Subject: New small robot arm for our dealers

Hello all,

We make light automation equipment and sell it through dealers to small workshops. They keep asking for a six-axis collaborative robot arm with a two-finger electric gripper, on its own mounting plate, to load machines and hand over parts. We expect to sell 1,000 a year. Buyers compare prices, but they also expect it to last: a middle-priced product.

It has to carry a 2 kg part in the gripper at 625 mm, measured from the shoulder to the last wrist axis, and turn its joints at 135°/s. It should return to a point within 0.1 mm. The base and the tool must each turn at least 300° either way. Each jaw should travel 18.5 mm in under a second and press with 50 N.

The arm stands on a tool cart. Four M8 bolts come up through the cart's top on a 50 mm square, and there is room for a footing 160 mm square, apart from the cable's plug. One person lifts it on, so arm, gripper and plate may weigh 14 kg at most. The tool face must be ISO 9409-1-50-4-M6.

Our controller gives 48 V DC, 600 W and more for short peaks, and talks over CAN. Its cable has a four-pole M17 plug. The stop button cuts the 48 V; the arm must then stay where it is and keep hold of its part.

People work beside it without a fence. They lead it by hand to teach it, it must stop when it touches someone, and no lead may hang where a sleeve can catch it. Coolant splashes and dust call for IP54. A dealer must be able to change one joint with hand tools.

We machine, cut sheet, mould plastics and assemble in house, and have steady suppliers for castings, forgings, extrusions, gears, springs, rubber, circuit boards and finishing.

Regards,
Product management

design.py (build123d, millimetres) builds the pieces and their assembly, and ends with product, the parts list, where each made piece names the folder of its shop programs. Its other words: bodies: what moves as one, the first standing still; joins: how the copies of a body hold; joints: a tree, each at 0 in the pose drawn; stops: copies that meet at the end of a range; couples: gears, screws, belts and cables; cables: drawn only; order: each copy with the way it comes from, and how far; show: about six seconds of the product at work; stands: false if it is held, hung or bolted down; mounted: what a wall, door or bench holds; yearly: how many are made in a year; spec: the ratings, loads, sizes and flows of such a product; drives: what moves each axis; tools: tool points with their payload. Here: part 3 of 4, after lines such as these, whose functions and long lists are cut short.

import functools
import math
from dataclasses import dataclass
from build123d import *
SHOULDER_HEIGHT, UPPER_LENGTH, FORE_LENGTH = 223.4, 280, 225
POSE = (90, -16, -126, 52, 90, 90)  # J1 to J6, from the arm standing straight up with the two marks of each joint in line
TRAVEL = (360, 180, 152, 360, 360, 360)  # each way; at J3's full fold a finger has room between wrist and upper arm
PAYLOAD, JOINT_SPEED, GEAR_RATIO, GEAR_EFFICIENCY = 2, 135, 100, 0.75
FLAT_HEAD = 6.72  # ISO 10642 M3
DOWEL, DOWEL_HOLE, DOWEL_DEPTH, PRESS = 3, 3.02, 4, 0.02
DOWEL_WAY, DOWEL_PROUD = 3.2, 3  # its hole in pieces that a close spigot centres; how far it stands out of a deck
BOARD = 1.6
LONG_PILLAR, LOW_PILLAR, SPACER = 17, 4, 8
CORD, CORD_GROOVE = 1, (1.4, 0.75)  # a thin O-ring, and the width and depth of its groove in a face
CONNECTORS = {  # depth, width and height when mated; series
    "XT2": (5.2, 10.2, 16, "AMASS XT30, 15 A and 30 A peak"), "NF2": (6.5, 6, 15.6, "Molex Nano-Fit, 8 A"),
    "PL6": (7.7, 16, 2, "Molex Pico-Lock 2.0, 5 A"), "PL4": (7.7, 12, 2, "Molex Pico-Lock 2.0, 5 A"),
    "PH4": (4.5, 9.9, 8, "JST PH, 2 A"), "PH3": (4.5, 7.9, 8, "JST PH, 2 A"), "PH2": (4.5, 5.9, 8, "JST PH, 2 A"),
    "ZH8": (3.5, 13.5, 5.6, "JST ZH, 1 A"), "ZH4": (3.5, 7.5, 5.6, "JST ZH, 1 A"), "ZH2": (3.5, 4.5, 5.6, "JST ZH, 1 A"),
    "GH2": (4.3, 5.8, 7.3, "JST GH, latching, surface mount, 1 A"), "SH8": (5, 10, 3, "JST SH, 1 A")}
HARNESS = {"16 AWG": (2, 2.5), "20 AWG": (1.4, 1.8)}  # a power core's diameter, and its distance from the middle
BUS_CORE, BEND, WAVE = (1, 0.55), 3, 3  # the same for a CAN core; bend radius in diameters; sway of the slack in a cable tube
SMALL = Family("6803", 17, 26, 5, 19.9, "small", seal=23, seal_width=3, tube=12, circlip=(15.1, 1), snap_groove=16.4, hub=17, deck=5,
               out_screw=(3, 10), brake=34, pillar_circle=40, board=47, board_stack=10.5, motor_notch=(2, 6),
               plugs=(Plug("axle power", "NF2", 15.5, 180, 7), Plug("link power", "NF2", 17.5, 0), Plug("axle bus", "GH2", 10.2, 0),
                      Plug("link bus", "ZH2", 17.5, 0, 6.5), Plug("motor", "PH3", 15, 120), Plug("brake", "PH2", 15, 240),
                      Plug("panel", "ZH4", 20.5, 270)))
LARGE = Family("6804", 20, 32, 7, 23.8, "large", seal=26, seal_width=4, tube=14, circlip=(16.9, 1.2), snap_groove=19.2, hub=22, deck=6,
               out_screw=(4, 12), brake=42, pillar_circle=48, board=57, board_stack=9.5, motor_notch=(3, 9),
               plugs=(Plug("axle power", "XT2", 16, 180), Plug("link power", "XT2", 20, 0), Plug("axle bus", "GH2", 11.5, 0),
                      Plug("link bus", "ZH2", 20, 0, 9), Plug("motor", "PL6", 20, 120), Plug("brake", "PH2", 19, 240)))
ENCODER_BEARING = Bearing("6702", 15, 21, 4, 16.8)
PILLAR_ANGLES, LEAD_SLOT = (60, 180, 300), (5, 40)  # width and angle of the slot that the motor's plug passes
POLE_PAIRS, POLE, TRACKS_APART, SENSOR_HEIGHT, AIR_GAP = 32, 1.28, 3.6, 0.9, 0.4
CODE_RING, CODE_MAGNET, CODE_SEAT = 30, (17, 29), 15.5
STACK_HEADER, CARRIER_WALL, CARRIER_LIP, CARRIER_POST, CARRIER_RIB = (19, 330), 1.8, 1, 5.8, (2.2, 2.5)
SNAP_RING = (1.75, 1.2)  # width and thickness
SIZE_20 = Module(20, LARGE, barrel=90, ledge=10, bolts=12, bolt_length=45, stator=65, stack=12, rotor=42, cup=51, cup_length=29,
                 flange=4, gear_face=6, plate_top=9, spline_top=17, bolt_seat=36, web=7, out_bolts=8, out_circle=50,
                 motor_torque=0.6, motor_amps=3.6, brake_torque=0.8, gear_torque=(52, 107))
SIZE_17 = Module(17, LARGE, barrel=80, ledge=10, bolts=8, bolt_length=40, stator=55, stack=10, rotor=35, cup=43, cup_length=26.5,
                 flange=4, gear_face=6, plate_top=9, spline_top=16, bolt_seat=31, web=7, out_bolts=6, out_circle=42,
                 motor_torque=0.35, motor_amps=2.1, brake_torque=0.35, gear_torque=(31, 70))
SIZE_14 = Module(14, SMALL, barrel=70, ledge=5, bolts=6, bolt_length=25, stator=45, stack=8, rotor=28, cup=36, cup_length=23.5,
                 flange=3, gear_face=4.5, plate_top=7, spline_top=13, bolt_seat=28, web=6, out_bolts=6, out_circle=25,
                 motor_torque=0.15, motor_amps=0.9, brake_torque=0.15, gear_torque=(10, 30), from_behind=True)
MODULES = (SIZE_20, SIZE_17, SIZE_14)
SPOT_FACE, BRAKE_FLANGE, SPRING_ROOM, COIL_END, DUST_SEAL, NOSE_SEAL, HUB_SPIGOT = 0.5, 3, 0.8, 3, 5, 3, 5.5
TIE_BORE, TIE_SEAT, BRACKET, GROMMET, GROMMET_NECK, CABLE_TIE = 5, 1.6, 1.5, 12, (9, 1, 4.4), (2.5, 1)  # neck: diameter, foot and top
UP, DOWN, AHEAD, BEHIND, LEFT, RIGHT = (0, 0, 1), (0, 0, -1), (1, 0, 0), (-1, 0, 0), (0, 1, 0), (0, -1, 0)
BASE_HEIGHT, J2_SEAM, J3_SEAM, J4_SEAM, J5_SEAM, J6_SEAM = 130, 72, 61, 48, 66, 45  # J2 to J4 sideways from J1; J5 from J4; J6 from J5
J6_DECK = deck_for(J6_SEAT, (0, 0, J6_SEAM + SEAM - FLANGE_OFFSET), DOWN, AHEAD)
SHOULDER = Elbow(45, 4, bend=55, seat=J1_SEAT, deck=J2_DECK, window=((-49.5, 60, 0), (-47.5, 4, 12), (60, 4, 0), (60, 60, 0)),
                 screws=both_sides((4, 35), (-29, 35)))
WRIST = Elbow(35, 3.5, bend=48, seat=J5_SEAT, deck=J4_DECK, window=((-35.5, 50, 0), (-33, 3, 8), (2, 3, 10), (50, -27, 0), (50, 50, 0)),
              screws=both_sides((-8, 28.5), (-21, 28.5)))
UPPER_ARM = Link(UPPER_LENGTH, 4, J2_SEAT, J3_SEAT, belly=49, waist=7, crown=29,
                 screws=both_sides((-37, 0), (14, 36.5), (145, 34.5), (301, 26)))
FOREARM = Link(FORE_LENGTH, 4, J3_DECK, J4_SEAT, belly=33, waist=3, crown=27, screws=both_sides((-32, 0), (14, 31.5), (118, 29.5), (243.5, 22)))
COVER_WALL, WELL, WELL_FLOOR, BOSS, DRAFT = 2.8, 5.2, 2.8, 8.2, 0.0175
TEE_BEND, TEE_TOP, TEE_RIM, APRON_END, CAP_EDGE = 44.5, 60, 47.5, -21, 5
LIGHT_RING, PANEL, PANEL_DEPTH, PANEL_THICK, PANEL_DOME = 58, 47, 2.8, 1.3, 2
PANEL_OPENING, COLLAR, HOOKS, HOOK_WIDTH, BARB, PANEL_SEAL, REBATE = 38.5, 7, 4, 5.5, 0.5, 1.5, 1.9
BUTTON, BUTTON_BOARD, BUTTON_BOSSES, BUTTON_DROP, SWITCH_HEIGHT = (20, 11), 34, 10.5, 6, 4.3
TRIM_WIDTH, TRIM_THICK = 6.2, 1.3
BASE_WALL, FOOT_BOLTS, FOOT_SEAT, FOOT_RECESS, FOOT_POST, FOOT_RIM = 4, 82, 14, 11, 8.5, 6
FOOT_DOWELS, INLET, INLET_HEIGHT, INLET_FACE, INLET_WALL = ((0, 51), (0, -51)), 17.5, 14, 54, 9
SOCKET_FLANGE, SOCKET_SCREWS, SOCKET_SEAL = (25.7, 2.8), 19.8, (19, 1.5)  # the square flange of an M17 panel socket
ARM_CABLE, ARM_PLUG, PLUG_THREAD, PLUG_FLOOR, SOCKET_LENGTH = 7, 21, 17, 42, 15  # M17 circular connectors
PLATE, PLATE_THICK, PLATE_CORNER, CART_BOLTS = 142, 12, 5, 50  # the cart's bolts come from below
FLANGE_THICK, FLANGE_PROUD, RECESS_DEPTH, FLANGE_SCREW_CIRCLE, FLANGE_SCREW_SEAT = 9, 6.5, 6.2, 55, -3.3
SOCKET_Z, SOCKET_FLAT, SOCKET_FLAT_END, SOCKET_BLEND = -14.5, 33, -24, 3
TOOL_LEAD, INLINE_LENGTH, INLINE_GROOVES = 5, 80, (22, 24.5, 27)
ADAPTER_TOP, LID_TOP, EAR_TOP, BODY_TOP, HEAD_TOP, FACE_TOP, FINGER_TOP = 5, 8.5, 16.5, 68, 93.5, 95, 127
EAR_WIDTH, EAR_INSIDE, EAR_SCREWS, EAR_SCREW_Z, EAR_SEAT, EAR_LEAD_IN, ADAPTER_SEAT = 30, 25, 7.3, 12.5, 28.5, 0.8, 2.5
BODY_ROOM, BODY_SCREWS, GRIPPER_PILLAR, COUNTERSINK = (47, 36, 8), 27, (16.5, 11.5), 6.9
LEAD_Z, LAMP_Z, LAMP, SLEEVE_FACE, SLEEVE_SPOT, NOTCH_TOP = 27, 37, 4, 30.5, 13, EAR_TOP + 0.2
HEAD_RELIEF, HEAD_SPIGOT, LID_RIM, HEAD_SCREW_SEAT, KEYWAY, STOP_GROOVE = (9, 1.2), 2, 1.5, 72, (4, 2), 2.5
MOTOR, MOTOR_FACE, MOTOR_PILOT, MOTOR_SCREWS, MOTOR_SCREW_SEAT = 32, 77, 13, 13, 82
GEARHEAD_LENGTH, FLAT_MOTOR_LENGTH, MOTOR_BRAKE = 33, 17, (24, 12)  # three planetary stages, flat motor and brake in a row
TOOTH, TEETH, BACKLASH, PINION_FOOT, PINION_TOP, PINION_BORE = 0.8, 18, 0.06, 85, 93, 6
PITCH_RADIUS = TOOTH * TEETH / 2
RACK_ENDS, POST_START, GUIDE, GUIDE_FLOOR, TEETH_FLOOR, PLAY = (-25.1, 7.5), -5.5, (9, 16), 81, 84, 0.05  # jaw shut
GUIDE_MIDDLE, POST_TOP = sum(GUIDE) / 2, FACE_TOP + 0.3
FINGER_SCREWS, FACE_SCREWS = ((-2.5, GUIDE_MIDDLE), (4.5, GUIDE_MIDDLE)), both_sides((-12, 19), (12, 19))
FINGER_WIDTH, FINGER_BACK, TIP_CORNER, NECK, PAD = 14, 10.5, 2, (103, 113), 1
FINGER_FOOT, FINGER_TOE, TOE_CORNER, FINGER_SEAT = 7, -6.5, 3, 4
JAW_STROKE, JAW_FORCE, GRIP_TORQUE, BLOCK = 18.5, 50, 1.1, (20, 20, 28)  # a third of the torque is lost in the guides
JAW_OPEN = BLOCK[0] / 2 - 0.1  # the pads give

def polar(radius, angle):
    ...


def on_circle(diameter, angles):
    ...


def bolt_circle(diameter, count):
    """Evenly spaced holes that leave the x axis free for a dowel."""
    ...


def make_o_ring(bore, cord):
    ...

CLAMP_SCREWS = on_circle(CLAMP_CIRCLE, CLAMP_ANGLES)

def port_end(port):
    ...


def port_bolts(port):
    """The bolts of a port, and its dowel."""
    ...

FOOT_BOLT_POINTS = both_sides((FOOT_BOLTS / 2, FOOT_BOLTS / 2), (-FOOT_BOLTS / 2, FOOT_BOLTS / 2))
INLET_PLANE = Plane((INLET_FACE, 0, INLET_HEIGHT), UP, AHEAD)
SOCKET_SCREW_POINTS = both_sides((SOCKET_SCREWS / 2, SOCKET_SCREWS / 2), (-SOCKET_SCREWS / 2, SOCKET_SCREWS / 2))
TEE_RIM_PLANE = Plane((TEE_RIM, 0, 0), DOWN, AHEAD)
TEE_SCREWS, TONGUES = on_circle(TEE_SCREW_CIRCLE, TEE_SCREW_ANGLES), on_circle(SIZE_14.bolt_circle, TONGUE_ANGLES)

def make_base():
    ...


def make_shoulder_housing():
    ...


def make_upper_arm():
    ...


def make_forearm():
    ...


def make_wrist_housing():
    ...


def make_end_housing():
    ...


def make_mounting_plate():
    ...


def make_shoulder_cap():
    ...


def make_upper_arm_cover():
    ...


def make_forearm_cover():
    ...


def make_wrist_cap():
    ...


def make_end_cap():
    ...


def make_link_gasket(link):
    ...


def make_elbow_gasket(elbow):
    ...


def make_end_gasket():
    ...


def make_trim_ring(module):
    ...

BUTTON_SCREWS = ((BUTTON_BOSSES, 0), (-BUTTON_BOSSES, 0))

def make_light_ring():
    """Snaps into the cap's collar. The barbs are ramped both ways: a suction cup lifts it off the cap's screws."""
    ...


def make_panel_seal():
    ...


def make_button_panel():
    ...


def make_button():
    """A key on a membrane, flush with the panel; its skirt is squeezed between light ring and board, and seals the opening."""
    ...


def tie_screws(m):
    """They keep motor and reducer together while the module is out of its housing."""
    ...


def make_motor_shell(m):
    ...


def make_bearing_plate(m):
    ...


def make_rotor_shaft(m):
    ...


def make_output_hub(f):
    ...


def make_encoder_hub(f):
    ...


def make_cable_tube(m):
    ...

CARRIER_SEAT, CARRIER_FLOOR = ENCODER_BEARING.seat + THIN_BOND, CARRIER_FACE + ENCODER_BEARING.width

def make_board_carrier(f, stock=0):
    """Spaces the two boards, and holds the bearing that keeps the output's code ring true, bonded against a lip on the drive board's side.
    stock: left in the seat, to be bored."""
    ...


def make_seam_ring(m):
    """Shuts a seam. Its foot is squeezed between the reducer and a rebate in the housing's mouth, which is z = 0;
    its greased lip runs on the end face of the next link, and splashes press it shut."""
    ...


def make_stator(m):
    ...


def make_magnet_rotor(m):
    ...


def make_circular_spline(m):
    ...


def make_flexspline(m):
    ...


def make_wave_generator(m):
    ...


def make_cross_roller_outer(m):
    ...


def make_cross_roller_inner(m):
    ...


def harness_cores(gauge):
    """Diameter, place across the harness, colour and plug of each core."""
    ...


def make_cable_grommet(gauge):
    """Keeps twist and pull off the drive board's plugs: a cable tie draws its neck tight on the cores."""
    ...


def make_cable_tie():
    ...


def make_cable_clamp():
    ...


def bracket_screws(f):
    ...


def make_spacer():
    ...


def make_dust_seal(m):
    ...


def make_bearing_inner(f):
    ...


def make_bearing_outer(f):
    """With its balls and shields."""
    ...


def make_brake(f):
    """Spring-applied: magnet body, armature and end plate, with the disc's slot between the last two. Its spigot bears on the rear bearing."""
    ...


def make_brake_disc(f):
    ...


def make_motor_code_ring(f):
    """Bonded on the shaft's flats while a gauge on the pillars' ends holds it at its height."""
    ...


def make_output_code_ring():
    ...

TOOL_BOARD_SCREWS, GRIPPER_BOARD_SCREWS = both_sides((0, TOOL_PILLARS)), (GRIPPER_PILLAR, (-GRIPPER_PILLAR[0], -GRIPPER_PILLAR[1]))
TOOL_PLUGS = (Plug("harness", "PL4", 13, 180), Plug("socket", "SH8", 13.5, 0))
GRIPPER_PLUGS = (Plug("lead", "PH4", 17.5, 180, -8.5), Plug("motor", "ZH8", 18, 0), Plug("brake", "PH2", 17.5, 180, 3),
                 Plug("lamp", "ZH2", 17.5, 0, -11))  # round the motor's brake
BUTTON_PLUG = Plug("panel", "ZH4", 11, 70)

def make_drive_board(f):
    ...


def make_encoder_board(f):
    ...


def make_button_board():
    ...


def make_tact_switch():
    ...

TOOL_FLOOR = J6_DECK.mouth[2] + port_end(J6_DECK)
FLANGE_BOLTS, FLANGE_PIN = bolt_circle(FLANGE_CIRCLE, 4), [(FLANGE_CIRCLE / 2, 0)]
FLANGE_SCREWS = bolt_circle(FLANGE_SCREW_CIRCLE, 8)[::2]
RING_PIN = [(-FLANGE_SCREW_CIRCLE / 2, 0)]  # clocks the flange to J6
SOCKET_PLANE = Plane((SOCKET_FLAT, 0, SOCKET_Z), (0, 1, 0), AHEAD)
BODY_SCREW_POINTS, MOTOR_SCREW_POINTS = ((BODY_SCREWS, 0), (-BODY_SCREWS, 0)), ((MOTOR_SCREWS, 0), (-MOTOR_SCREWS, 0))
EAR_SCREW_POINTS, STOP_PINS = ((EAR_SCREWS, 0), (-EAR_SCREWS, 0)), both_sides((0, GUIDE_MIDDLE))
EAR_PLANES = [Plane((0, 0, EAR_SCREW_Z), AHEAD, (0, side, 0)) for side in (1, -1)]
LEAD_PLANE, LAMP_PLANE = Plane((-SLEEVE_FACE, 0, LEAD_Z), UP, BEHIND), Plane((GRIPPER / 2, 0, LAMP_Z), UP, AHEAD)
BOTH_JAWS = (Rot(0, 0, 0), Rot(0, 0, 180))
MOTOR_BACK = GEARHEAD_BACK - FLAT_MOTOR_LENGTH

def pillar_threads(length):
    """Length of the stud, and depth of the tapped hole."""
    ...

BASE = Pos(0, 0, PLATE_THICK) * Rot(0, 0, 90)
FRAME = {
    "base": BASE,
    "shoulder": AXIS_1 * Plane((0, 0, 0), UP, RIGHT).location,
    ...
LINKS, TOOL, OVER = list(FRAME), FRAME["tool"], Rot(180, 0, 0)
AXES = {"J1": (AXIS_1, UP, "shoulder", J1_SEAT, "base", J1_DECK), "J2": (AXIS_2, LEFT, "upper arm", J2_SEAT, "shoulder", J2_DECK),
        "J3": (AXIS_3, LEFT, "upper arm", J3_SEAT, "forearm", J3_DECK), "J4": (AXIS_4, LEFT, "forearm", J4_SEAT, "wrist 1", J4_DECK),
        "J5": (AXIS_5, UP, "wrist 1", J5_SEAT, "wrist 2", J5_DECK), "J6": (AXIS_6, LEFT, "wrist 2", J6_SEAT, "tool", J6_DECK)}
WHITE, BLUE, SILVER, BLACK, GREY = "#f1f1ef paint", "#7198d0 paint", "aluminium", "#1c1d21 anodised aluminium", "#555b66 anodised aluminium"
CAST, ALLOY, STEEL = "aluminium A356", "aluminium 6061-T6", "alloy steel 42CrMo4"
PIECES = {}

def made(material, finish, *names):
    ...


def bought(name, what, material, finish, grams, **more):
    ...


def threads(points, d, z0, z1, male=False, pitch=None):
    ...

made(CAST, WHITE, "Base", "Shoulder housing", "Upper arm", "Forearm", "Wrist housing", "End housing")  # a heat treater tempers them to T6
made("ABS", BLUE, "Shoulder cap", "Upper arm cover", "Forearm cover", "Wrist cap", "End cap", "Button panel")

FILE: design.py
made("ABS", "#7198d0 plastic", "Base trim ring", "Tool trim ring")
made("rubber EPDM", "#7198d0 rubber", "Shoulder gasket", "Wrist gasket", "End gasket")
made("foam", "#7198d0 rubber", "Upper arm gasket", "Forearm gasket", "Flange gasket")
made("PC", "white plastic", "Light ring")
made("silicone", "white rubber", "Button")
made(ALLOY, SILVER, "Mounting plate", "Tool ring", "Tool flange")
made(ALLOY, BLACK, "Gripper adapter", "Gripper lid", "Gripper head")
made("aluminium 7075-T6", BLACK, "Finger")
made("spring steel", "blackened steel", "Face plate")
made(ALLOY, GREY, "Gripper body")
made(STEEL, "blackened steel", "Pinion", "Rack jaw")
made("rubber NBR", "black rubber", "Finger pad", "Cable bush large", "Cable bush small")
made("stainless steel 304", "stainless steel", "Cable clamp")
made("FR4", "green plastic", "Tool board", "Button board", "Gripper board")
for m, grams in zip(MODULES, ((246, 32, 85, 310, 225, 205, 90), (179, 25, 50, 225, 175, 128, 42), (115, 19, 28, 173, 102, 72, 20))):
    made(ALLOY, SILVER, f"Motor shell {m.size}", f"Bearing plate {m.size}")
    made(STEEL, "blackened steel", f"Rotor shaft {m.size}")
    made("stainless steel 304", "stainless steel", f"Cable tube {m.size}")
    made("rubber NBR", "black rubber", f"Seam ring {m.size}")
    PIECES[f"Gear seal {m.size}"] = {"bought": f"ORING {m.gear_seal}x{CORD}"}
    reducer = f"strain wave reducer size {m.size}, {GEAR_RATIO}:1, {m.gear_torque[0]} N m, long cup type with crossed roller bearing"
    for part, weight in zip(("Circular spline", "Flexspline", "Wave generator", "Cross roller outer", "Cross roller inner"), grams):
        bought(f"{part} {m.size}", reducer, "bearing steel 100Cr6", "steel", weight)
    PIECES[f"Cross roller inner {m.size}"]["threads"] = threads(bolt_circle(m.out_circle, m.out_bolts), m.family.out_screw[0], m.face, m.cup_top)
    PIECES[f"Circular spline {m.size}"]["threads"] = threads(tie_screws(m), 2.5, m.plate_top, m.spline_top)
    if m.from_behind:
        PIECES[f"Cross roller outer {m.size}"]["threads"] = threads(bolt_circle(m.bolt_circle, m.bolts), 3, m.spline_top, m.bolt_seat)
    frameless = f"frameless brushless motor {m.stator} x {m.stack}, 48 V, {m.motor_torque} N m at {m.motor_amps} A"
    bought(f"Stator {m.size}", frameless, "electrical steel M270-35A", "copper", grams[5])
    bought(f"Magnet rotor {m.size}", frameless, "steel C45", "nickel", grams[6])
    brake = f"spring-applied holding brake {m.family.brake} mm, {m.brake_torque} N m, 48 V 4 W"
    for part, weight in zip(("Brake", "Brake disc"), (128, 8) if m.family is LARGE else (78, 4)):
        bought(f"{part} {m.size}", brake, "steel C45", "blackened steel", weight)
    bought(f"Dust seal {m.size}", f"springless lip seal {m.collar} x {m.seal_seat} x {DUST_SEAL} NBR", "rubber NBR", "black rubber", m.collar // 10)
NONIUS_RING = f"magnetic nonius code ring {CODE_RING} mm, axial, {POLE_PAIRS} and {POLE_PAIRS - 1} pole pairs"
for f in (SMALL, LARGE):
    made("FR4", "green plastic", f"Drive board {f.name}", f"Encoder board {f.name}")
    made("aluminium 7075-T6", SILVER, f"Output hub {f.name}", f"Encoder hub {f.name}")
    made("aluminium A380", SILVER, f"Board carrier {f.name}")
    made("aluminium 5052-H32", SILVER, f"Harness bracket {f.name}")
    PIECES[f"Bearing {f.bearing} inner"] = PIECES[f"Bearing {f.bearing} outer"] = {"bought": f"BEARING {f.bearing}"}
    bought(f"Motor code ring {f.name}", f"{NONIUS_RING}, on a {f.shaft_end} mm hub", "stainless steel 430", "steel", 6)
    bought(f"Wave spring {f.seat}", f"wave spring washer for a {f.seat} mm bearing, free height 1.6, 30 N at {SPRING_ROOM}", "spring steel", "steel", 0.5,
           flexible=True)
    bought(f"Snap ring {f.journal}", f"snap ring SW {f.journal} x {SNAP_RING[1]}, a circlip without lugs", "spring steel", "blackened steel", 1, flexible=True)
    bought(f"Stacking header {f.name}", f"board-to-board connector, 2 x 4 poles at 1.27, {f.board_stack} mm stack", "PA6", "black plastic", 0.4)
    bought(f"Circlip {f.shaft_end}", f"circlip DIN 471 {f.shaft_end} x {f.circlip[1]}", "spring steel", "blackened steel", 1, flexible=True)
    bought(f"Shaft seal {f.journal}", f"lip seal G {f.journal} x {f.seal} x {f.seal_width} NBR", "rubber NBR", "black rubber", 1.5)
bought(f"Shaft seal {SMALL.nose}", f"lip seal G {SMALL.nose} x {SMALL.nose_seal} x {NOSE_SEAL} NBR", "rubber NBR", "black rubber", 1.2)
for part, weight in (("inner", 1.2), ("outer", 2.3)):
    bought(f"Bearing 6702 {part}", "thin-section ball bearing 6702 ZZ, 15 x 21 x 4", "bearing steel 100Cr6", "steel", weight)
for gauge in HARNESS:
    bought(f"Cable grommet {gauge}", f"slit grommet for two {gauge} and two 26 AWG cores, {GROMMET} mm hole", "rubber NBR", "black rubber", 1.1)
for kind, (_, _, height, series) in CONNECTORS.items():
    bought(f"Connector {kind}", f"keyed {kind[2]}-pole connector, header with plug, {series}", "PA6", "white plastic", 2 if height > 10 else 0.5)
for length in (LONG_PILLAR, LOW_PILLAR):
    stud, depth = pillar_threads(length)
    bought(f"Pillar {length}", f"hexagon pillar M2.5 x {length}, male and female", "brass C360", "brass", round(0.11 * length, 1),
           threads=threads([(0, 0)], 2.5, 0, -stud, True) + threads([(0, 0)], 2.5, length, length - depth))
for size in ("M2.5x4", "M2.5x8", "M2.5x10", "M2.5x20", "M2.5x30", "M3x10", "M3x12", "M3x25", "M3x40", "M3x45", "M4x12", "M6x25"):
    PIECES[f"Screw {size}"] = {"bought": f"ISO4762 {size}"}
for size in ("M2.5x8", "M3x10"):
    PIECES[f"Stainless screw {size}"] = {"bought": f"ISO4762 {size}", "finish": "stainless steel"}

PIECES.update({name: {"bought": what} for name, what in (
    ("Button screw M6x10", "ISO7380 M6x10"), ("Button screw M2.5x6", "ISO7380 M2.5x6"), ("Countersunk screw M3x10", "ISO10642 M3x10"),
    ("Button screw M2.5x10", "ISO7380 M2.5x10"), ("Tapping screw", "TAPPING 2.2x6.5"), ("Panel seal", f"ORING {LIGHT_RING - 3}x{PANEL_SEAL}"),
    ("Socket seal", "ORING %gx%g" % SOCKET_SEAL), *((f"Dowel {size}", f"ISO2338 {size}") for size in ("3x6", "3x8", "3x10", "3x16", "6x10")))})
bought("Output code ring", f"{NONIUS_RING}, {CODE_SEAT} mm bore", "stainless steel 430", "steel", 5)
bought("Gripper seal", f"O-ring NBR, {CORD} mm cord, 154 mm round", "rubber NBR", "black rubber", 0.15)
bought("Cable tie", f"cable tie {CABLE_TIE[0]} x 100, cut flush", "PA6", "black plastic", 0.2, flexible=True)
bought("Spacer", f"round spacer 2.7 x 5 x {SPACER}", "brass C360", "nickel", 0.9)
bought("Tact switch", "tact switch 6 x 6 x 4.3, 2.55 N", "PA6", "black plastic", 0.3)
bought("Tool socket", "M8 panel socket, 8 pins, 30 V 1.5 A", "brass C360", "nickel", 6,
       threads=threads([(0, 0)], 8, 0, -8, True, 1) + threads([(0, 0)], 8, 2.5, 9, True, 1))
TOOL_PLUG, INLINE_PLUG = "M8 right-angle plug, 8 pins, with coupling nut", "M12 inline plug and socket on the cable, 8 pins"
bought("Tool plug", TOOL_PLUG, "PA6", "black plastic", 5)
bought("Tool plug nut", TOOL_PLUG, "brass C360", "nickel", 3, threads=threads([(0, 0)], 8, 4, 9, pitch=1))
bought("Inline connector", INLINE_PLUG, "PA6", "black plastic", 17)
bought("Inline nut", INLINE_PLUG, "brass C360", "nickel", 5.5)
bought("Lead sleeve", "ribbed strain relief cable gland M8", "PA6", "black plastic", 2, threads=threads([(0, 0)], 8, 0, -7, True, 1))
bought("Status lamp", "panel LED 4 mm, blue, 3 V 10 mA", "PC", "#3c8cff plastic", 0.3)
GEAR_MOTOR = f"planetary gear motor {MOTOR} mm, 71:1, sealed shaft, flat brushless with Hall sensors and holding brake, 24 V 0.5 A, {GRIP_TORQUE} N m, 35 rpm"
bought("Gear motor", GEAR_MOTOR, "steel C45", "steel", 225, threads=threads(MOTOR_SCREW_POINTS, 3, MOTOR_FACE, MOTOR_FACE - 6))
bought("Gear motor shaft", GEAR_MOTOR, "steel C45", "steel", 7)
bought("Block", "plastic sample block 20 x 20 x 28", "ABS", "#3fa0c8 plastic", 12, prop=True)
bought("Controller plug", "M17 keyed circular plug, 2 power and 2 signal pins, 60 V 26 A, IP67 when mated", "PA6", "black plastic", 24,
       threads=threads([(0, 0)], PLUG_THREAD, PLUG_FLOOR + 8, PLUG_FLOOR, pitch=1))
bought("Base socket", "M17 keyed circular panel socket with square flange, 2 power and 2 signal poles, 60 V 26 A", "brass C360", "nickel", 32,
       threads=threads([(0, 0)], PLUG_THREAD, SOCKET_FLANGE[1], SOCKET_LENGTH, True, 1))

# ================================================================ copies, joins and order of assembly
# Every screw and pillar in metal has a locking patch on its thread. "glue" on metal is retaining compound; flats and the key carry the torque.
PLACES, BODIES, JOINS = {name: [] for name in PIECES}, {link: [] for link in LINKS}, []


def copies(piece, body, frame, z=0, points=((0, 0),), turn=Rot(0, 0, 0)):
    """Sets copies of a piece at height z of a frame, and gives their names."""
    first = len(PLACES[piece]) + 1
    PLACES[piece] += [frame * Pos(x, y, z) * turn for x, y in points]
    names = [f"{piece}-{first + k}" for k in range(len(points))]
    BODIES.setdefault(body, []).extend(names)
    return names


def join(some, other, how):
    JOINS.extend([name, other[0], how] for name in some)
    return some


def point(frame, *at):
    return [round(v, 4) for v in (frame * Pos(*at)).position]


def way(frame, direction):
    return [round(v, 6) for v in (frame * Pos(*direction)).position - frame.position]


def put(names, frame, direction=UP, travel=130):
    return {"put": names, "from": way(frame, direction), "travel": travel}


def group(name, first, steps, frame, direction=UP, travel=130):
    """Builds a group aside, and puts it in."""
    return [{"group": name, "steps": [{"put": first}, *steps]}, put([f"@{name}"], frame, direction, travel)]


def board_group(name, board, body, frame, plugs):
    """A board with its connectors soldered on."""
    sockets = [join(copies(f"Connector {plug.kind}", body, frame * plug.place, BOARD), board, "solder")[0] for plug in plugs]
    return group(name, board, [put(sockets, frame, UP, 20)], frame, UP, 60)


def module_frames(axis):
    """The module's frame on the link that holds it, and on the link at its output."""
    _, _, holder, seat, other, deck = AXES[axis]
    return FRAME[holder] * seat.plane.offset(-seat.depth).location, FRAME[other] * deck.plane.offset(seat.module.face - deck.depth).location * OVER


def twist(axis):
    """How far a module's output stands turned from mid travel, about the module's own z."""
    (frame, along, holder, _, _, _), k = AXES[axis], list(AXES).index(axis)
    return POSE[k] * round(Vector(way(frame, along)).dot(Vector(way(module_frames(axis)[0], UP)))) * (1 if holder == LINKS[k] else -1)


def bush_frame(axis):
    """At mid travel the bush's row of cores lies like the grommet's. Its z = 0 is the inner face of the next link's deck."""
    m = AXES[axis][3].module
    return module_frames(axis)[0] * Rot(0, 0, twist(axis)) * Pos(0, 0, m.face + m.family.deck)


def fit_encoders(axis, shaft, tube):
    """Both code rings, the boards with their carrier, and the harness's bracket."""
    _, _, holder, seat, other, _ = AXES[axis]
    (at, out), m, f = module_frames(axis), seat.module, seat.module.family
    encoder_at, drive_at, hub_at = at * Pos(0, 0, m.encoder_board) * OVER, at * Pos(0, 0, m.drive_board) * OVER, out * Pos(0, 0, m.encoder_back) * OVER
    bracket_at, header_at = drive_at * Pos(0, 0, BOARD + SPACER), encoder_at * Rot(0, 0, STACK_HEADER[1]) * Pos(STACK_HEADER[0], 0, BOARD)
    hub, encoder = join(copies(f"Encoder hub {f.name}", other, hub_at), tube, "glue"), copies(f"Encoder board {f.name}", holder, encoder_at)
    carrier, bracket = copies(f"Board carrier {f.name}", holder, encoder_at, BOARD), copies(f"Harness bracket {f.name}", holder, bracket_at)
    bearing_z = m.encoder_back - CARRIER_FLOOR
    bearing = join(copies("Bearing 6702 outer", holder, at, bearing_z), carrier, "glue") + copies("Bearing 6702 inner", other, out, bearing_z)
    grommet = join(copies(f"Cable grommet {GAUGE[axis]}", holder, bracket_at, BRACKET), bracket, "snap")
    return [
        put(join(copies(f"Motor code ring {f.name}", f"{axis} rotor", at, m.encoder_board), shaft, "glue"), at, DOWN),
        *group(f"{axis} encoder board", encoder, [put(join(copies(f"Stacking header {f.name}", holder, header_at), encoder, "solder"), at, DOWN)], at, DOWN),
        *group(f"{axis} encoder hub", hub, [put(join(copies("Output code ring", other, hub_at), hub, "glue"), at, DOWN)], at, DOWN),
        *group(f"{axis} carrier", carrier, [put(bearing, at)], at, DOWN),
        *board_group(f"{axis} drive board", copies(f"Drive board {f.name}", holder, drive_at), holder, drive_at, f.plugs),
        put(copies("Screw M2.5x20", holder, drive_at, BOARD, on_circle(f.pillar_circle, PILLAR_ANGLES[1:2])), at, DOWN),
        put(copies("Spacer", holder, drive_at, BOARD, bracket_screws(f)), at, DOWN), put(bracket, at, DOWN),
        put(copies("Screw M2.5x30", holder, bracket_at, BRACKET, bracket_screws(f)), at, DOWN), put(grommet, at, DOWN),
        {"put": join(copies("Cable tie", holder, bracket_at, BRACKET + GROMMET_NECK[1]), grommet, "tie"), "in_place": "tied"},
    ]


def fit_module(axis):
    """Builds one joint module, puts it into its seat and screws it to the ledge."""
    _, _, holder, seat, other, _ = AXES[axis]
    (at, out), m, f, rotor = module_frames(axis), seat.module, seat.module.family, f"{axis} rotor"
    shell, plate, spline, outer = (copies(f"{part} {m.size}", holder, at) for part in ("Motor shell", "Bearing plate", "Circular spline", "Cross roller outer"))
    shaft = copies(f"Rotor shaft {m.size}", rotor, at)
    rear, front = (join(copies(f"Bearing {f.bearing} inner", rotor, at, z), shaft, "press") + copies(f"Bearing {f.bearing} outer", holder, at, z)
                   for z in (m.rear_bearing, m.front_bearing))
    stator, magnets = join(copies(f"Stator {m.size}", holder, at), shell, "glue"), join(copies(f"Magnet rotor {m.size}", rotor, at), shaft, "glue")
    cam = join(copies(f"Wave generator {m.size}", rotor, at), shaft, "press")
    cup, inner = (copies(f"{part} {m.size}", other, out) for part in ("Flexspline", "Cross roller inner"))
    hub = OUTPUT_HUBS[axis] = join(copies(f"Output hub {f.name}", other, out, m.face), inner, "glue")
    tube = join(copies(f"Cable tube {m.size}", other, out), hub, "press")
    DRIVE_PARTS[axis] = stator + magnets, cam + cup
    steps = [
        put(stator, at), *group(rotor, shaft, [put(magnets, at, DOWN), put(front, at)], at),
        put(rear, at, DOWN), put(join(copies(f"Snap ring {f.journal}", rotor, at, m.rear_bearing - SNAP_RING[1]), shaft, "snap"), at, DOWN),
        put(copies(f"Wave spring {f.seat}", holder, at, m.seal_foot - SPRING_ROOM), at),
        put(plate, at), put(join(copies(f"Shaft seal {f.journal}", holder, at, m.seal_foot), plate, "press"), at),
        put(cam, at), put(join(copies(f"Circlip {f.shaft_end}", rotor, at, m.spline_top), shaft, "snap"), at),
        *group(f"{axis} reducer", spline + cup + inner + outer,
               [put(join(copies("Dowel 3x16", holder, at, -DOWEL_DEPTH, port_bolts(seat)[1]), spline, "press"), at, DOWN),  # outer ring on the anvil
                put(join(copies(f"Shaft seal {f.nose}", other, out, m.cup_top, turn=OVER), cup, "press"), at, DOWN),
                put(copies(f"Gear seal {m.size}", holder, at, m.gear_face + CORD_GROOVE[1] / 2), at, DOWN)], at),
        put(copies("Button screw M2.5x10", holder, at, TIE_SEAT, tie_screws(m), OVER), at, DOWN),
        *group(f"{axis} output", hub, [put(tube, at, DOWN)], at),
        put(copies(f"Brake {m.size}", holder, at, m.brake_face) + copies(f"Brake disc {m.size}", rotor, at, m.brake_face), at, DOWN),
        put(copies(f"Pillar {LONG_PILLAR}", holder, at, m.brake_face - BRAKE_FLANGE, on_circle(f.pillar_circle, PILLAR_ANGLES),
                   OVER * Rot(0, 0, 30)), at, DOWN),
        *fit_encoders(axis, shaft, tube),
    ]
    z, turn, side, travel = (SPOT_FACE - m.ledge, OVER, DOWN, 110) if m.from_behind else (m.bolt_seat, Rot(0, 0, 0), UP, 60)
    return [*group(f"{axis} module", shell, steps, at),
            put(copies(f"Screw M3x{m.bolt_length}", holder, at, z, port_bolts(seat)[0], turn), at, side, travel),
            put(join(copies(f"Seam ring {m.size}", holder, at, seat.depth), [f"{HOUSINGS[holder]}-1"], "press"), at, UP, 60)]


def fit_link(axis):
    """Presses dowel and dust seal into a link, sets the link on a module's output, screws it on from inside, and clamps the harness."""
    _, _, _, seat, link, deck = AXES[axis]
    m, f, out, piece = seat.module, seat.module.family, module_frames(axis)[1], HOUSINGS[link]
    housing, clamp_at = copies(piece, link, FRAME[link]), FRAME[link] * deck.plane.offset(-port_end(deck) - BRACKET).location
    steps = [put(join(copies("Dowel 3x8", link, out, m.face - DOWEL_PROUD, port_bolts(deck)[1]), housing, "press"), out, DOWN, 60),
             put(join(copies(f"Dust seal {m.size}", link, out, m.face, turn=OVER), housing, "press"), out, DOWN, 60)]
    if link == "tool":  # the flange's dowel
        steps.append(put(join(copies("Dowel 3x8", link, TOOL, -FLANGE_THICK - DOWEL_DEPTH, RING_PIN), housing, "press"), TOOL))
    if piece in TRIM_RINGS:
        trim, z = TRIM_RINGS[piece]
        steps.append(put(join(copies(trim, link, FRAME[link], z), housing, "glue"), out, DOWN, 20))
    return [*group(piece.lower(), housing, steps, out, UP, 60),
            put(copies("Screw M%dx%d" % f.out_screw, link, out, m.face + f.deck, port_bolts(deck)[0]), out),
            put(join(copies(BUSHES[GAUGE[axis]], link, bush_frame(axis)), OUTPUT_HUBS[axis], "press"), out, UP, 20),
            put(copies("Cable clamp", link, clamp_at), out), put(copies("Button screw M2.5x6", link, clamp_at, 0, CLAMP_SCREWS, OVER), out)]


def fit_cover(link, gasket, cover, screws):
    at = FRAME[link]
    return [put(copies(gasket, link, at), at, UP, 90), put(copies(cover, link, at), at, UP, 90),
            put(copies("Screw M2.5x8", link, at, WELL_FLOOR, screws), at, UP, 50)]


def fit_cap(link, gasket, cap, screws, rim):
    at = FRAME[link] * rim.location
    return [put(join(copies(gasket, link, FRAME[link]), [f"{HOUSINGS[link]}-1"], "glue"), at, UP, 90), put(copies(cap, link, FRAME[link]), at, UP, 90),
            put(copies("Screw M2.5x10", link, at, WELL_FLOOR, screws), at, UP, 50)]


PANEL_AT = FRAME["wrist 2"] * TEE_RIM_PLANE.offset(TEE_TOP - TEE_RIM - PANEL_DEPTH).location
BUTTON_PLUG_AT = PANEL_AT * BUTTON_PLUG.place * Pos(0, 0, -BUTTON_DROP - BOARD) * OVER
TOOL_BOARD_Z, GRIPPER_BOARD_Z = TOOL_FLOOR + LOW_PILLAR, LID_TOP + LOW_PILLAR
BASE_PLUG_AT = BASE * INLET_PLANE.offset(SOCKET_LENGTH + PLUG_FLOOR).location * OVER
ARM_PLUG_AT = BASE * Plane((INLET_FACE + 170, 54, ARM_PLUG / 2 - PLATE_THICK), UP, (*polar(1, 31), 0)).location
INLINE_AT = TOOL * Plane((28, 56, 34), z_dir=(-0.55, 0.15, 0.82)).location


def fit_panel():
    at, link = PANEL_AT, "wrist 2"
    guide, board = join(copies("Light ring", link, at), ["End cap-1"], "snap"), copies("Button board", link, at, -BUTTON_DROP - BOARD)
    parts = [put(join(copies("Tact switch", link, at, -BUTTON_DROP), board, "solder"), at),
             put(join(copies("Connector ZH4", link, BUTTON_PLUG_AT), board, "solder"), at, DOWN)]
    return group("button panel", guide, [
        put(copies("Panel seal", link, at, REBATE - PANEL_SEAL / 2), at, DOWN),
        put(join(copies("Button panel", link, at, PANEL_DEPTH - PANEL_THICK), guide, "glue"), at), put(copies("Button", link, at), at, DOWN),
        *group("button board", board, parts, at, DOWN), put(copies("Tapping screw", link, at, -BUTTON_DROP - BOARD, BUTTON_SCREWS, OVER), at,
                DOWN)], at, UP, 40)


def fit_tool_flange():
    board_at = TOOL * Pos(0, 0, TOOL_BOARD_Z)
    return [put(copies("Tool socket", "tool", TOOL * SOCKET_PLANE.location), TOOL, AHEAD, 20),
            put(copies(f"Pillar {LOW_PILLAR}", "tool", TOOL, TOOL_FLOOR, TOOL_BOARD_SCREWS), TOOL),
            *board_group("tool board", copies("Tool board", "tool", board_at), "tool", board_at, TOOL_PLUGS),
            put(copies("Screw M2.5x4", "tool", board_at, BOARD, TOOL_BOARD_SCREWS), TOOL),
            *group("tool flange", copies("Tool flange", "tool", TOOL), [put(copies("Flange gasket", "tool", TOOL, -FLANGE_THICK), TOOL, DOWN)], TOOL),
            put(copies("Screw M3x12", "tool", TOOL, FLANGE_SCREW_SEAT, FLANGE_SCREWS), TOOL)]


def fit_gripper():
    adapter, body, board_at = copies("Gripper adapter", "tool", TOOL), copies("Gripper body", "tool", TOOL), TOOL * Pos(0, 0, GRIPPER_BOARD_Z)
    pinion_at = TOOL * Rot(0, 0, 180 / TEETH - math.degrees(JAW_OPEN / PITCH_RADIUS))
    shaft = copies("Gear motor shaft", "pinion", pinion_at)
    jaws = {name: TOOL * side * Pos(JAW_OPEN, 0, 0) for name, side in zip(("jaw A", "jaw B"), BOTH_JAWS)}
    head = [put(copies("Gear motor", "tool", TOOL) + shaft, TOOL, DOWN),
            put(copies("Screw M3x10", "tool", TOOL, MOTOR_SCREW_SEAT, MOTOR_SCREW_POINTS), TOOL),
            put(join(copies("Dowel 3x6", "tool", TOOL, GUIDE_FLOOR - DOWEL_DEPTH, STOP_PINS), ["Gripper head-1"], "press"), TOOL),
            put(join(copies("Pinion", "pinion", pinion_at, PINION_FOOT), shaft, "glue"), TOOL),
            put(copies("Gripper seal", "tool", TOOL, BODY_TOP - CORD_GROOVE[1] / 2), TOOL, DOWN)]
    lid = [put(copies("Gripper seal", "tool", TOOL, LID_TOP + CORD_GROOVE[1] / 2), TOOL),
           put(copies(f"Pillar {LOW_PILLAR}", "tool", TOOL, LID_TOP, GRIPPER_BOARD_SCREWS), TOOL),
           *board_group("gripper board", copies("Gripper board", "tool", board_at), "tool", board_at, GRIPPER_PLUGS),
           put(copies("Screw M2.5x4", "tool", board_at, BOARD, GRIPPER_BOARD_SCREWS), TOOL)]
    steps = [put(copies("Lead sleeve", "tool", TOOL * LEAD_PLANE.location), TOOL, BEHIND, 20),
             put(join(copies("Status lamp", "tool", TOOL * LAMP_PLANE.location), body, "glue"), TOOL, AHEAD, 20),
             *group("gripper head", copies("Gripper head", "tool", TOOL), head, TOOL),
             put(copies("Screw M3x10", "tool", TOOL, HEAD_SCREW_SEAT, BODY_SCREW_POINTS), TOOL),
             *[put(copies("Rack jaw", name, at), TOOL) for name, at in jaws.items()],
             put(copies("Face plate", "tool", TOOL, HEAD_TOP), TOOL), put(copies("Button screw M2.5x6", "tool", TOOL, FACE_TOP, FACE_SCREWS), TOOL)]
    for name, at in jaws.items():
        finger, pad_at = copies("Finger", name, at), at * Plane((0, 0, (NECK[1] + FINGER_TOP) / 2), LEFT, AHEAD).location
        steps += [*group(f"finger of {name}", finger, [put(join(copies("Finger pad", name, pad_at), finger, "glue"), at, BEHIND, 20)], TOOL),
                  put(copies("Screw M2.5x8", name, at, POST_TOP + FINGER_SEAT, FINGER_SCREWS), TOOL)]
    steps += [*group("gripper lid", copies("Gripper lid", "tool", TOOL), lid, TOOL, DOWN),
              put(copies("Countersunk screw M3x10", "tool", TOOL, ADAPTER_TOP + (COUNTERSINK - FLAT_HEAD) / 2, BODY_SCREW_POINTS, OVER), TOOL, DOWN)]
    return [*group("adapter", adapter, [put(join(copies("Dowel 6x10", "tool", TOOL, -5.2, FLANGE_PIN), adapter, "press"), TOOL, DOWN)], TOOL, UP, 30),
            put(copies("Button screw M6x10", "tool", TOOL, ADAPTER_SEAT, FLANGE_BOLTS), TOOL, UP, 30), *group("gripper", body, steps, TOOL, UP, 30),
            *[put(copies("Stainless screw M3x10", "tool", TOOL * ear.location, EAR_SEAT, EAR_SCREW_POINTS), TOOL * ear.location, UP, 20)
              for ear in EAR_PLANES],
            put([copies(part, "tool", TOOL * SOCKET_PLANE.location)[0] for part in ("Tool plug", "Tool plug nut")], TOOL, AHEAD, 20),
            put(copies("Inline connector", "inline plug", INLINE_AT)
                + [copies("Inline nut", "inline plug", INLINE_AT, INLINE_LENGTH / 2, turn=turn)[0] for turn in (Rot(0, 0, 0), OVER)], TOOL, LEFT, 30),
            put(copies("Block", "tool", TOOL, NECK[1]), TOOL, UP, 30)]


HOUSINGS = dict(zip(LINKS, ("Base", "Shoulder housing", "Upper arm", "Forearm", "Wrist housing", "End housing", "Tool ring")))
BUSHES, INLET_AT = dict(zip(HARNESS, ("Cable bush large", "Cable bush small"))), BASE * INLET_PLANE.location
TRIM_RINGS = {"Base": ("Base trim ring", BASE_HEIGHT - TRIM_WIDTH), "Tool ring": ("Tool trim ring", J6_DECK.mouth[2])}
GAUGE = {axis: "16 AWG" if axis in ("J1", "J2") else "20 AWG" for axis in AXES}  # of the power cores that pass each joint
DRIVE_PARTS, OUTPUT_HUBS = {}, {}
ORDER = [  # each length of harness is threaded and plugged as its joint is closed, at mid travel; it has no step here
    {"put": copies("Mounting plate", "base", BASE)},
    put(join(copies("Dowel 3x10", "base", BASE, -6, FOOT_DOWELS), ["Mounting plate-1"], "press"), BASE),
    *group("lower arm", copies("Upper arm", "upper arm", FRAME["upper arm"]), [
        *fit_module("J2"), *fit_module("J3"), *fit_link("J2"), *fit_module("J1"), *fit_link("J1"),
        *group("base socket", copies("Base socket", "base", INLET_AT),
               [put(copies("Socket seal", "base", INLET_AT, SOCKET_SEAL[1] * CORD_GROOVE[1] / 2), INLET_AT, DOWN, 20)], INLET_AT, UP, 20),
        put(copies("Stainless screw M2.5x8", "base", INLET_AT, SOCKET_FLANGE[1], SOCKET_SCREW_POINTS), INLET_AT, UP, 20)], BASE, UP, 30),
    *({"put": copies("Screw M6x25", "base", BASE, FOOT_SEAT, [(x, y)]), "path": [[0, 0, 70], way(BASE, (3 * x, 0, 0))]} for x, y in FOOT_BOLT_POINTS),
    *fit_link("J3"), *fit_module("J4"), *fit_link("J4"), *fit_module("J5"), *fit_link("J5"), *fit_module("J6"), *fit_link("J6"), *fit_tool_flange(),
    *fit_cap("shoulder", "Shoulder gasket", "Shoulder cap", SHOULDER.screws, Plane.XY.offset(SHOULDER.rim)),
    *fit_cover("upper arm", "Upper arm gasket", "Upper arm cover", UPPER_ARM.screws),
    *fit_cover("forearm", "Forearm gasket", "Forearm cover", FOREARM.screws),
    *fit_cap("wrist 1", "Wrist gasket", "Wrist cap", WRIST.screws, Plane.XY.offset(WRIST.rim)),
    *fit_cap("wrist 2", "End gasket", "End cap", TEE_SCREWS, TEE_RIM_PLANE), *fit_panel(), *fit_gripper(),
    put(copies("Controller plug", "base", BASE_PLUG_AT), BASE, AHEAD, 20), put(copies("Controller plug", "base", ARM_PLUG_AT), BASE, UP, 30),
]

# ================================================================ cables
CABLES = []


def lay(d, finish, *runs):
    """A cable through runs of (body, frame, corners), with each corner rounded."""
    corners = [(body, (frame * Pos(*at)).position) for body, frame, points in runs for at in points]
    ways = [(b[1] - a[1]).normalized() for a, b in zip(corners, corners[1:])]
    through = [(*corners[0], ways[0])]
    for (body, at), before, after in zip(corners[1:], ways, ways[1:]):
        reach = BEND * d * math.tan(math.radians(before.get_angle(after) / 2))
        reach = max(reach, d) if reach > 0.2 * d else 0
        through += [(body, at - before * reach, before), (body, at + after * reach, after)] if reach else [(body, at, (before + after).normalized())]
    through.append((*corners[-1], ways[-1]))
    through = [a for a, b in zip(through, through[1:]) if (a[1] - b[1]).length > 0.6] + through[-1:]
    CABLES.append({"d": d, "finish": finish, "through": [[body, [round(v, 2) for v in at], [round(v, 4) for v in along]]
            for body, at, along in through]})


def hang(d, *points):
    """A lead that hangs in a free curve through (frame, place, way) on the tool."""
    CABLES.append({"d": d, "finish": "black rubber", "through": [["inline plug" if frame is INLINE_AT else "tool", point(frame, *at),
            way(frame, Vector(along).normalized())] for frame, at, along in points]})


def in_housing(seat, y, *points):
    """Points (radius, z) of a module, as they lie in its housing."""
    return [tuple(seat.plane.from_local_coords((r, 0, z - seat.depth)) + Vector(0, y, 0)) for r, z in points]


def through_axle(axis, core):
    """From the drive board over into the grommet, down the cable tube in a loose wave, which gives the length that twisting takes, and into the bush."""
    (_, _, holder, seat, other, _), (d, y, _, role), at = AXES[axis], core, module_frames(axis)[0]
    m, plug, y = seat.module, seat.module.family.plug(f"axle {role}"), y * seat.plane.y_dir.Y
    (x, aside, _), start, end = (OVER * plug.place).position, m.back + 3, m.face - 4
    arch = m.back - max(plug.height, SPACER + BRACKET + GROMMET_NECK[2]) - BEND * d
    wave = [(holder if share < 0.5 else other, at * Rot(0, 0, share * twist(axis)), [(WAVE * (-1) ** k, y, start + (end - start) * share)])
            for k, share in enumerate((1 / 8, 3 / 8, 5 / 8, 7 / 8))]
    return [(holder, at, [(x, aside + y, m.back - plug.height), (x, aside + y, arch), (0, y, arch), (0, y, start)]), *wave,
            (other, at * Rot(0, 0, twist(axis)), [(0, y, end)])]


def beyond(axis, core):
    """The core as it lies in the link at a module's output."""
    (_, _, _, seat, other, _), (d, y, colour, role) = AXES[axis], core
    return d, y * math.copysign(1, seat.plane.y_dir.Y * Vector(way(bush_frame(axis), LEFT)).dot(Vector(way(FRAME[other], (1, 1, 0))))), colour, role


def out_of_bush(axis, core, length):
    """Straight on from the bush."""
    _, _, _, seat, other, _ = AXES[axis]
    return other, bush_frame(axis), [(0, core[1] * seat.plane.y_dir.Y, length)]


def backward(runs):
    return [(body, frame, points[::-1]) for body, frame, points in runs[::-1]]


def to_board(axis, core, *points, side=None):
    """Along corners (x, z) of a housing, then over into the drive board's outer plug."""
    (_, _, holder, seat, _, _), (d, y, _, role) = AXES[axis], core
    m, plug = seat.module, seat.module.family.plug(f"link {role}")
    top, arch, plug_y = m.back - plug.height, m.back - m.family.plug("link power").height - BEND * d, y - plug.aside * seat.plane.y_dir.Y
    over = in_housing(seat, y, (side, arch)) if side else []
    return holder, FRAME[holder], [(x, y, z) for x, z in points] + over + in_housing(seat, plug_y, (plug.radius, arch), (plug.radius, top))


def lay_core(core, *runs):
    lay(core[0], f"{core[2]} plastic", *runs)


def service_loop(d, colour, plug, up, down, end, top=58):
    """From a plug up beside the gear motor and down again, so that the lid and its board lift clear of the body to be plugged."""
    lay(d, f"{colour} plastic", ("tool", TOOL, [(*up, GRIPPER_BOARD_Z + BOARD + plug.height), (*up, top), (*down, top), (*down, end[2]), end]))


for core in harness_cores("16 AWG"):
    y = beyond("J1", core)[1]
    lay_core(core, ("base", BASE, [(INLET_FACE - INLET_WALL, y, INLET_HEIGHT), (-20, y, INLET_HEIGHT)]), out_of_bush("J1", core, 25),
             *backward(through_axle("J1", core)))
    lay_core(core, *through_axle("J2", core), to_board("J1", beyond("J2", core), (0, -21), (17, -21), (17, -6), side=6))
    lay_core(core, *backward([to_board("J2", core, (38, -25), side=38)]), to_board("J3", core, (UPPER_LENGTH - 38, -25), side=38))
for core in harness_cores("20 AWG"):
    plug = TOOL_PLUGS[0]
    y, rise = 1.7 * beyond("J6", core)[1], LOW_PILLAR + BOARD + plug.height / 2  # the cores fan out to the plug's pitch
    lay_core(core, *through_axle("J3", core), to_board("J4", beyond("J3", core), (0, 0), (30, -18), (FORE_LENGTH - 31, -18), side=31))
    lay_core(core, *through_axle("J4", core), to_board("J5", beyond("J4", core), (-28, 0), side=28))
    lay_core(core, *through_axle("J5", core), to_board("J6", beyond("J5", core), (0, -25.5), side=26.8))
    lay_core(core, *through_axle("J6", core), out_of_bush("J6", core, rise), ("tool", TOOL, [(plug.depth / 2 - plug.radius, y, TOOL_FLOOR + rise)]))
for axis, (_, _, holder, seat, _, _) in AXES.items():
    m, f = seat.module, seat.module.family
    for name, d, colours in (("motor", 1.1, sorted(("yellow", "blue", "brown") * (2 if f is LARGE else 1))), ("brake", 1, ("white", "grey"))):
        plug, edge, slot = f.plug(name), f.board / 2 - 0.7, f.lead_circle / 2
        top, middle = m.back - plug.height, m.back - plug.height / 2
        start = ([(slot, m.stack_foot - COIL_END), (slot, m.rear - 5), (edge, m.encoder_board + 4)] if name == "motor"
                 else [(f.brake / 2, m.rear - 7), (edge, m.rear - 7)])
        end = ([(edge, middle), (plug.radius + plug.depth / 2, middle)] if plug.kind == "PL6"
               else [(edge, top - 4), (plug.radius, top - 4), (plug.radius, top)])
        for k, colour in enumerate(colours):
            corners = [(r, (k - (len(colours) - 1) / 2) * d, z) for r, z in start + end]
            lay(d, f"{colour} plastic", (holder, module_frames(axis)[0] * Rot(0, 0, -plug.angle), corners))
plug, board_at = SMALL.plug("panel"), module_frames("J6")[0] * Pos(0, 0, SIZE_14.back) * OVER
end = (board_at.inverse() * BUTTON_PLUG_AT * Pos(0, 0, BUTTON_PLUG.height)).position
for k in (-1.5, -0.5, 0.5, 1.5):  # the lead goes the long way round, so that the light ring lifts far enough to unplug it
    loop = [(x + k, y, 15.3 + 0.8 * k) for x, y in ((0, -plug.radius), (-15, -19), (-22, -9), (-22, 7), (-14, 15))]
    lay(0.8, "grey plastic", ("wrist 2", board_at, [(k, -plug.radius, plug.height), *loop, (end.X + k, end.Y, 13.8 + 0.8 * k), (end.X + k, end.Y, end.Z)]))
lay(ARM_CABLE, "black rubber", ("base", BASE_PLUG_AT, [(0, 0, 8), (0, 0, -20)]),
    ("base", ARM_PLUG_AT, [(0, 0, -40), (0, 0, 8)]))
hang(2.4, (TOOL, (TOOL_PLUGS[1].radius + 2.5, 0, TOOL_BOARD_Z + 3.1), (1, 0, -0.15)), (TOOL, (SOCKET_FLAT - 8, 0, SOCKET_Z + 0.8), (1, 0, -0.2)))
hang(TOOL_LEAD, (TOOL * SOCKET_PLANE.location, (25, 0, 23), AHEAD), (TOOL, (46, 49, 4), (-0.5, 0.35, 0.8)), (INLINE_AT, (0, 0, 0), UP),
     (INLINE_AT, (0, 0, INLINE_LENGTH / 2 - 2), UP))
hang(TOOL_LEAD, (INLINE_AT, (0, 0, INLINE_LENGTH / 2 + 2), UP), (INLINE_AT, (0, 0, INLINE_LENGTH), UP),
     (TOOL, (-44, 68, 108), (-0.9, -0.25, -0.35)), (TOOL, (-70, 46, 62), (-0.3, -0.5, -0.8)), (TOOL, (-70, 14, 33), (0.45, -0.8, -0.4)),
     (TOOL * LEAD_PLANE.location, (0, 0, 12), DOWN), (TOOL * LEAD_PLANE.location, (0, 0, -7), DOWN))
lead_plug, motor_plug, brake_plug, lamp_plug = GRIPPER_PLUGS
wall = BODY_ROOM[0] / 2

service_loop(2.4, "black", motor_plug, (motor_plug.radius, -1.5), (19.5, 14), (*polar(MOTOR / 2, 36), MOTOR_BACK + 6))
for y in (-1.35, -0.45, 0.45, 1.35):
    service_loop(0.9, "grey", lead_plug, (-lead_plug.radius, -lead_plug.aside - y), (3 - wall, y), (-wall, y, LEAD_Z), 58 - y)
for y in (-0.5, 0.5):
    service_loop(0.9, "white", brake_plug, (-brake_plug.radius, y - brake_plug.aside), (-brake_plug.radius, -11.5 - y),
                 (*polar(MOTOR_BRAKE[0] / 2, 213 + 5 * y), MOTOR_BACK - 5), 58 + y)
    service_loop(0.9, "blue", lamp_plug, (lamp_plug.radius, lamp_plug.aside - y), (wall - 3, y), (wall, y, LAMP_Z), 62 + y)

# ================================================================ joints and drives
JOINTS, COUPLES, DRIVES, STOPS = [], [], [], []
for k, (axis, (frame, along, holder, seat, _, _)) in enumerate(AXES.items()):
    hinge = {"type": "hinge", "at": point(module_frames(axis)[0], 0, 0, seat.module.spline_top), "axis": way(frame, along)}
    JOINTS.append({"name": axis, "on": LINKS[k], "moves": LINKS[k + 1], "range": [-TRAVEL[k] - POSE[k], TRAVEL[k] - POSE[k]], **hinge})
    JOINTS.append({"name": f"{axis} rotor", "on": holder, "moves": f"{axis} rotor", **hinge})
    COUPLES.append({"follows": f"{axis} rotor", "drive": axis, "ratio": -GEAR_RATIO if holder == LINKS[k] else GEAR_RATIO,
                    "between": DRIVE_PARTS[axis][1], "unit": True})
    DRIVES.append({"joint": axis, "by": DRIVE_PARTS[axis][0], "rated": seat.module.rated, "peak": seat.module.peak,
                   "speed": JOINT_SPEED, "brake": True})
JAW_RANGE = (-JAW_OPEN, JAW_STROKE - JAW_OPEN)
GRIP_RANGE = [math.degrees(travel / PITCH_RADIUS) for travel in JAW_RANGE]
JOINTS.append({"name": "grip", "type": "hinge", "on": "tool", "moves": "pinion", "at": point(TOOL, 0, 0, PINION_FOOT), "axis": way(TOOL, DOWN),
               "range": GRIP_RANGE})
DRIVES.append({"joint": "grip", "by": ["Gear motor-1", "Gear motor shaft-1"], "rated": GRIP_TORQUE, "peak": 1.3, "speed": 210, "brake": True})
for k, (jaw, along) in enumerate((("jaw A", AHEAD), ("jaw B", BEHIND)), 1):
    JOINTS.append({"name": jaw, "type": "slide", "on": "tool", "moves": jaw, "at": point(TOOL * BOTH_JAWS[k - 1], 0, GUIDE_MIDDLE, PINION_FOOT),
                   "axis": way(TOOL, along), "range": JAW_RANGE})
    COUPLES.append({"follows": jaw, "drive": "grip", "ratio": math.radians(PITCH_RADIUS), "between": [f"Rack jaw-{k}", "Pinion-1"]})
    STOPS += [{"joint": jaw, "at": end, "between": [f"Rack jaw-{k}", f"Dowel 3x6-{k}"]} for end in JAW_RANGE]
JOINTS.append({"name": "sway", "type": "ball", "on": "tool", "moves": "inline plug", "at": point(INLINE_AT, 0, 0, 0), "axis": way(INLINE_AT, UP),
               "range": [-8, 8], "slack": True})  # the connector dangles on its cable


def each(name, piece):
    return [place * piece for place in PLACES[name]]


if __name__ == "__main__":
    assembly = Compound(children=[
        *each("Mounting plate", make_mounting_plate()),  # Mounting plate
        *each("Base", make_base()),  # Base
        *each("Shoulder housing", make_shoulder_housing()),  # Shoulder housing
        *each("Upper arm", make_upper_arm()),  # Upper arm
        *each("Forearm", make_forearm()),  # Forearm
        *each("Wrist housing", make_wrist_housing()),  # Wrist housing
        *each("End housing", make_end_housing()),  # End housing
        *each("Shoulder cap", make_shoulder_cap()),  # Shoulder cap
        *each("Upper arm cover", make_upper_arm_cover()),  # Upper arm cover
        *each("Forearm cover", make_forearm_cover()),  # Forearm cover
        *each("Wrist cap", make_wrist_cap()),  # Wrist cap
        *each("End cap", make_end_cap()),  # End cap
        *each("Shoulder gasket", make_elbow_gasket(SHOULDER)),  # Shoulder gasket
        *each("Upper arm gasket", make_link_gasket(UPPER_ARM)),  # Upper arm gasket
        *each("Forearm gasket", make_link_gasket(FOREARM)),  # Forearm gasket
        *each("Wrist gasket", make_elbow_gasket(WRIST)),  # Wrist gasket
        *each("End gasket", make_end_gasket()),  # End gasket
        *each("Base trim ring", make_trim_ring(SIZE_20)),  # Base trim ring
        *each("Tool trim ring", make_trim_ring(SIZE_14)),  # Tool trim ring
        *each("Light ring", make_light_ring()),  # Light ring
        *each("Panel seal", make_panel_seal()),  # Panel seal
        *each("Button panel", make_button_panel()),  # Button panel
        *each("Button", make_button()),  # Button
        *each("Button board", make_button_board()),  # Button board
        *each("Tact switch", make_tact_switch()),  # Tact switch
        *each("Motor shell 20", make_motor_shell(SIZE_20)),  # Motor shell 20
        *each("Motor shell 17", make_motor_shell(SIZE_17)),  # Motor shell 17
        *each("Motor shell 14", make_motor_shell(SIZE_14)),  # Motor shell 14
        *each("Bearing plate 20", make_bearing_plate(SIZE_20)),  # Bearing plate 20
        *each("Bearing plate 17", make_bearing_plate(SIZE_17)),  # Bearing plate 17
        *each("Bearing plate 14", make_bearing_plate(SIZE_14)),  # Bearing plate 14
        *each("Rotor shaft 20", make_rotor_shaft(SIZE_20)),  # Rotor shaft 20
        *each("Rotor shaft 17", make_rotor_shaft(SIZE_17)),  # Rotor shaft 17
        *each("Rotor shaft 14", make_rotor_shaft(SIZE_14)),  # Rotor shaft 14
        *each("Cable tube 20", make_cable_tube(SIZE_20)),  # Cable tube 20
        *each("Cable tube 17", make_cable_tube(SIZE_17)),  # Cable tube 17
        *each("Cable tube 14", make_cable_tube(SIZE_14)),  # Cable tube 14
        *each("Output hub large", make_output_hub(LARGE)),  # Output hub large
        *each("Output hub small", make_output_hub(SMALL)),  # Output hub small
        *each("Encoder hub large", make_encoder_hub(LARGE)),  # Encoder hub large
        *each("Encoder hub small", make_encoder_hub(SMALL)),  # Encoder hub small
        *each("Board carrier large", make_board_carrier(LARGE)),  # Board carrier large
        *each("Board carrier small", make_board_carrier(SMALL)),  # Board carrier small
        *each("Stator 20", make_stator(SIZE_20)),  # Stator 20
        *each("Stator 17", make_stator(SIZE_17)),  # Stator 17
        *each("Stator 14", make_stator(SIZE_14)),  # Stator 14
        *each("Magnet rotor 20", make_magnet_rotor(SIZE_20)),  # Magnet rotor 20
        *each("Magnet rotor 17", make_magnet_rotor(SIZE_17)),  # Magnet rotor 17
        *each("Magnet rotor 14", make_magnet_rotor(SIZE_14)),  # Magnet rotor 14
        *each("Circular spline 20", make_circular_spline(SIZE_20)),  # Circular spline 20
        *each("Circular spline 17", make_circular_spline(SIZE_17)),  # Circular spline 17
        *each("Circular spline 14", make_circular_spline(SIZE_14)),  # Circular spline 14
        *each("Flexspline 20", make_flexspline(SIZE_20)),  # Flexspline 20
        *each("Flexspline 17", make_flexspline(SIZE_17)),  # Flexspline 17
        *each("Flexspline 14", make_flexspline(SIZE_14)),  # Flexspline 14
        *each("Wave generator 20", make_wave_generator(SIZE_20)),  # Wave generator 20
        *each("Wave generator 17", make_wave_generator(SIZE_17)),  # Wave generator 17
        *each("Wave generator 14", make_wave_generator(SIZE_14)),  # Wave generator 14
        *each("Cross roller outer 20", make_cross_roller_outer(SIZE_20)),  # Cross roller outer 20
        *each("Cross roller outer 17", make_cross_roller_outer(SIZE_17)),  # Cross roller outer 17
        *each("Cross roller outer 14", make_cross_roller_outer(SIZE_14)),  # Cross roller outer 14
        *each("Cross roller inner 20", make_cross_roller_inner(SIZE_20)),  # Cross roller inner 20
        *each("Cross roller inner 17", make_cross_roller_inner(SIZE_17)),  # Cross roller inner 17
        *each("Cross roller inner 14", make_cross_roller_inner(SIZE_14)),  # Cross roller inner 14
        *each("Dust seal 20", make_dust_seal(SIZE_20)),  # Dust seal 20
        *each("Dust seal 17", make_dust_seal(SIZE_17)),  # Dust seal 17
        *each("Dust seal 14", make_dust_seal(SIZE_14)),  # Dust seal 14
        *each("Seam ring 20", make_seam_ring(SIZE_20)),  # Seam ring 20
        *each("Seam ring 17", make_seam_ring(SIZE_17)),  # Seam ring 17
        *each("Seam ring 14", make_seam_ring(SIZE_14)),  # Seam ring 14
        *each("Gear seal 20", make_o_ring(SIZE_20.gear_seal, CORD)),  # Gear seal 20
        *each("Gear seal 17", make_o_ring(SIZE_17.gear_seal, CORD)),  # Gear seal 17
        *each("Gear seal 14", make_o_ring(SIZE_14.gear_seal, CORD)),  # Gear seal 14
        *each("Brake 20", make_brake(LARGE)),  # Brake 20
        *each("Brake 17", make_brake(LARGE)),  # Brake 17
        *each("Brake 14", make_brake(SMALL)),  # Brake 14
        *each("Brake disc 20", make_brake_disc(LARGE)),  # Brake disc 20
        *each("Brake disc 17", make_brake_disc(LARGE)),  # Brake disc 17
        *each("Brake disc 14", make_brake_disc(SMALL)),  # Brake disc 14
        *each("Output code ring", make_output_code_ring()),  # Output code ring
        *each("Bearing 6702 inner", make_bearing_inner(ENCODER_BEARING)),  # Bearing 6702 inner
        *each("Bearing 6702 outer", make_bearing_outer(ENCODER_BEARING)),  # Bearing 6702 outer
        *each("Cable grommet 16 AWG", make_cable_grommet("16 AWG")),  # Cable grommet 16 AWG
        *each("Cable grommet 20 AWG", make_cable_grommet("20 AWG")),  # Cable grommet 20 AWG
        *each("Cable tie", make_cable_tie()),  # Cable tie
        *each("Cable clamp", make_cable_clamp()),  # Cable clamp
        *each("Spacer", make_spacer()),  # Spacer
        *each("Motor code ring large", make_motor_code_ring(LARGE)),  # Motor code ring large
        *each("Encoder board large", make_encoder_board(LARGE)),  # Encoder board large
        *each("Drive board large", make_drive_board(LARGE)),  # Drive board large
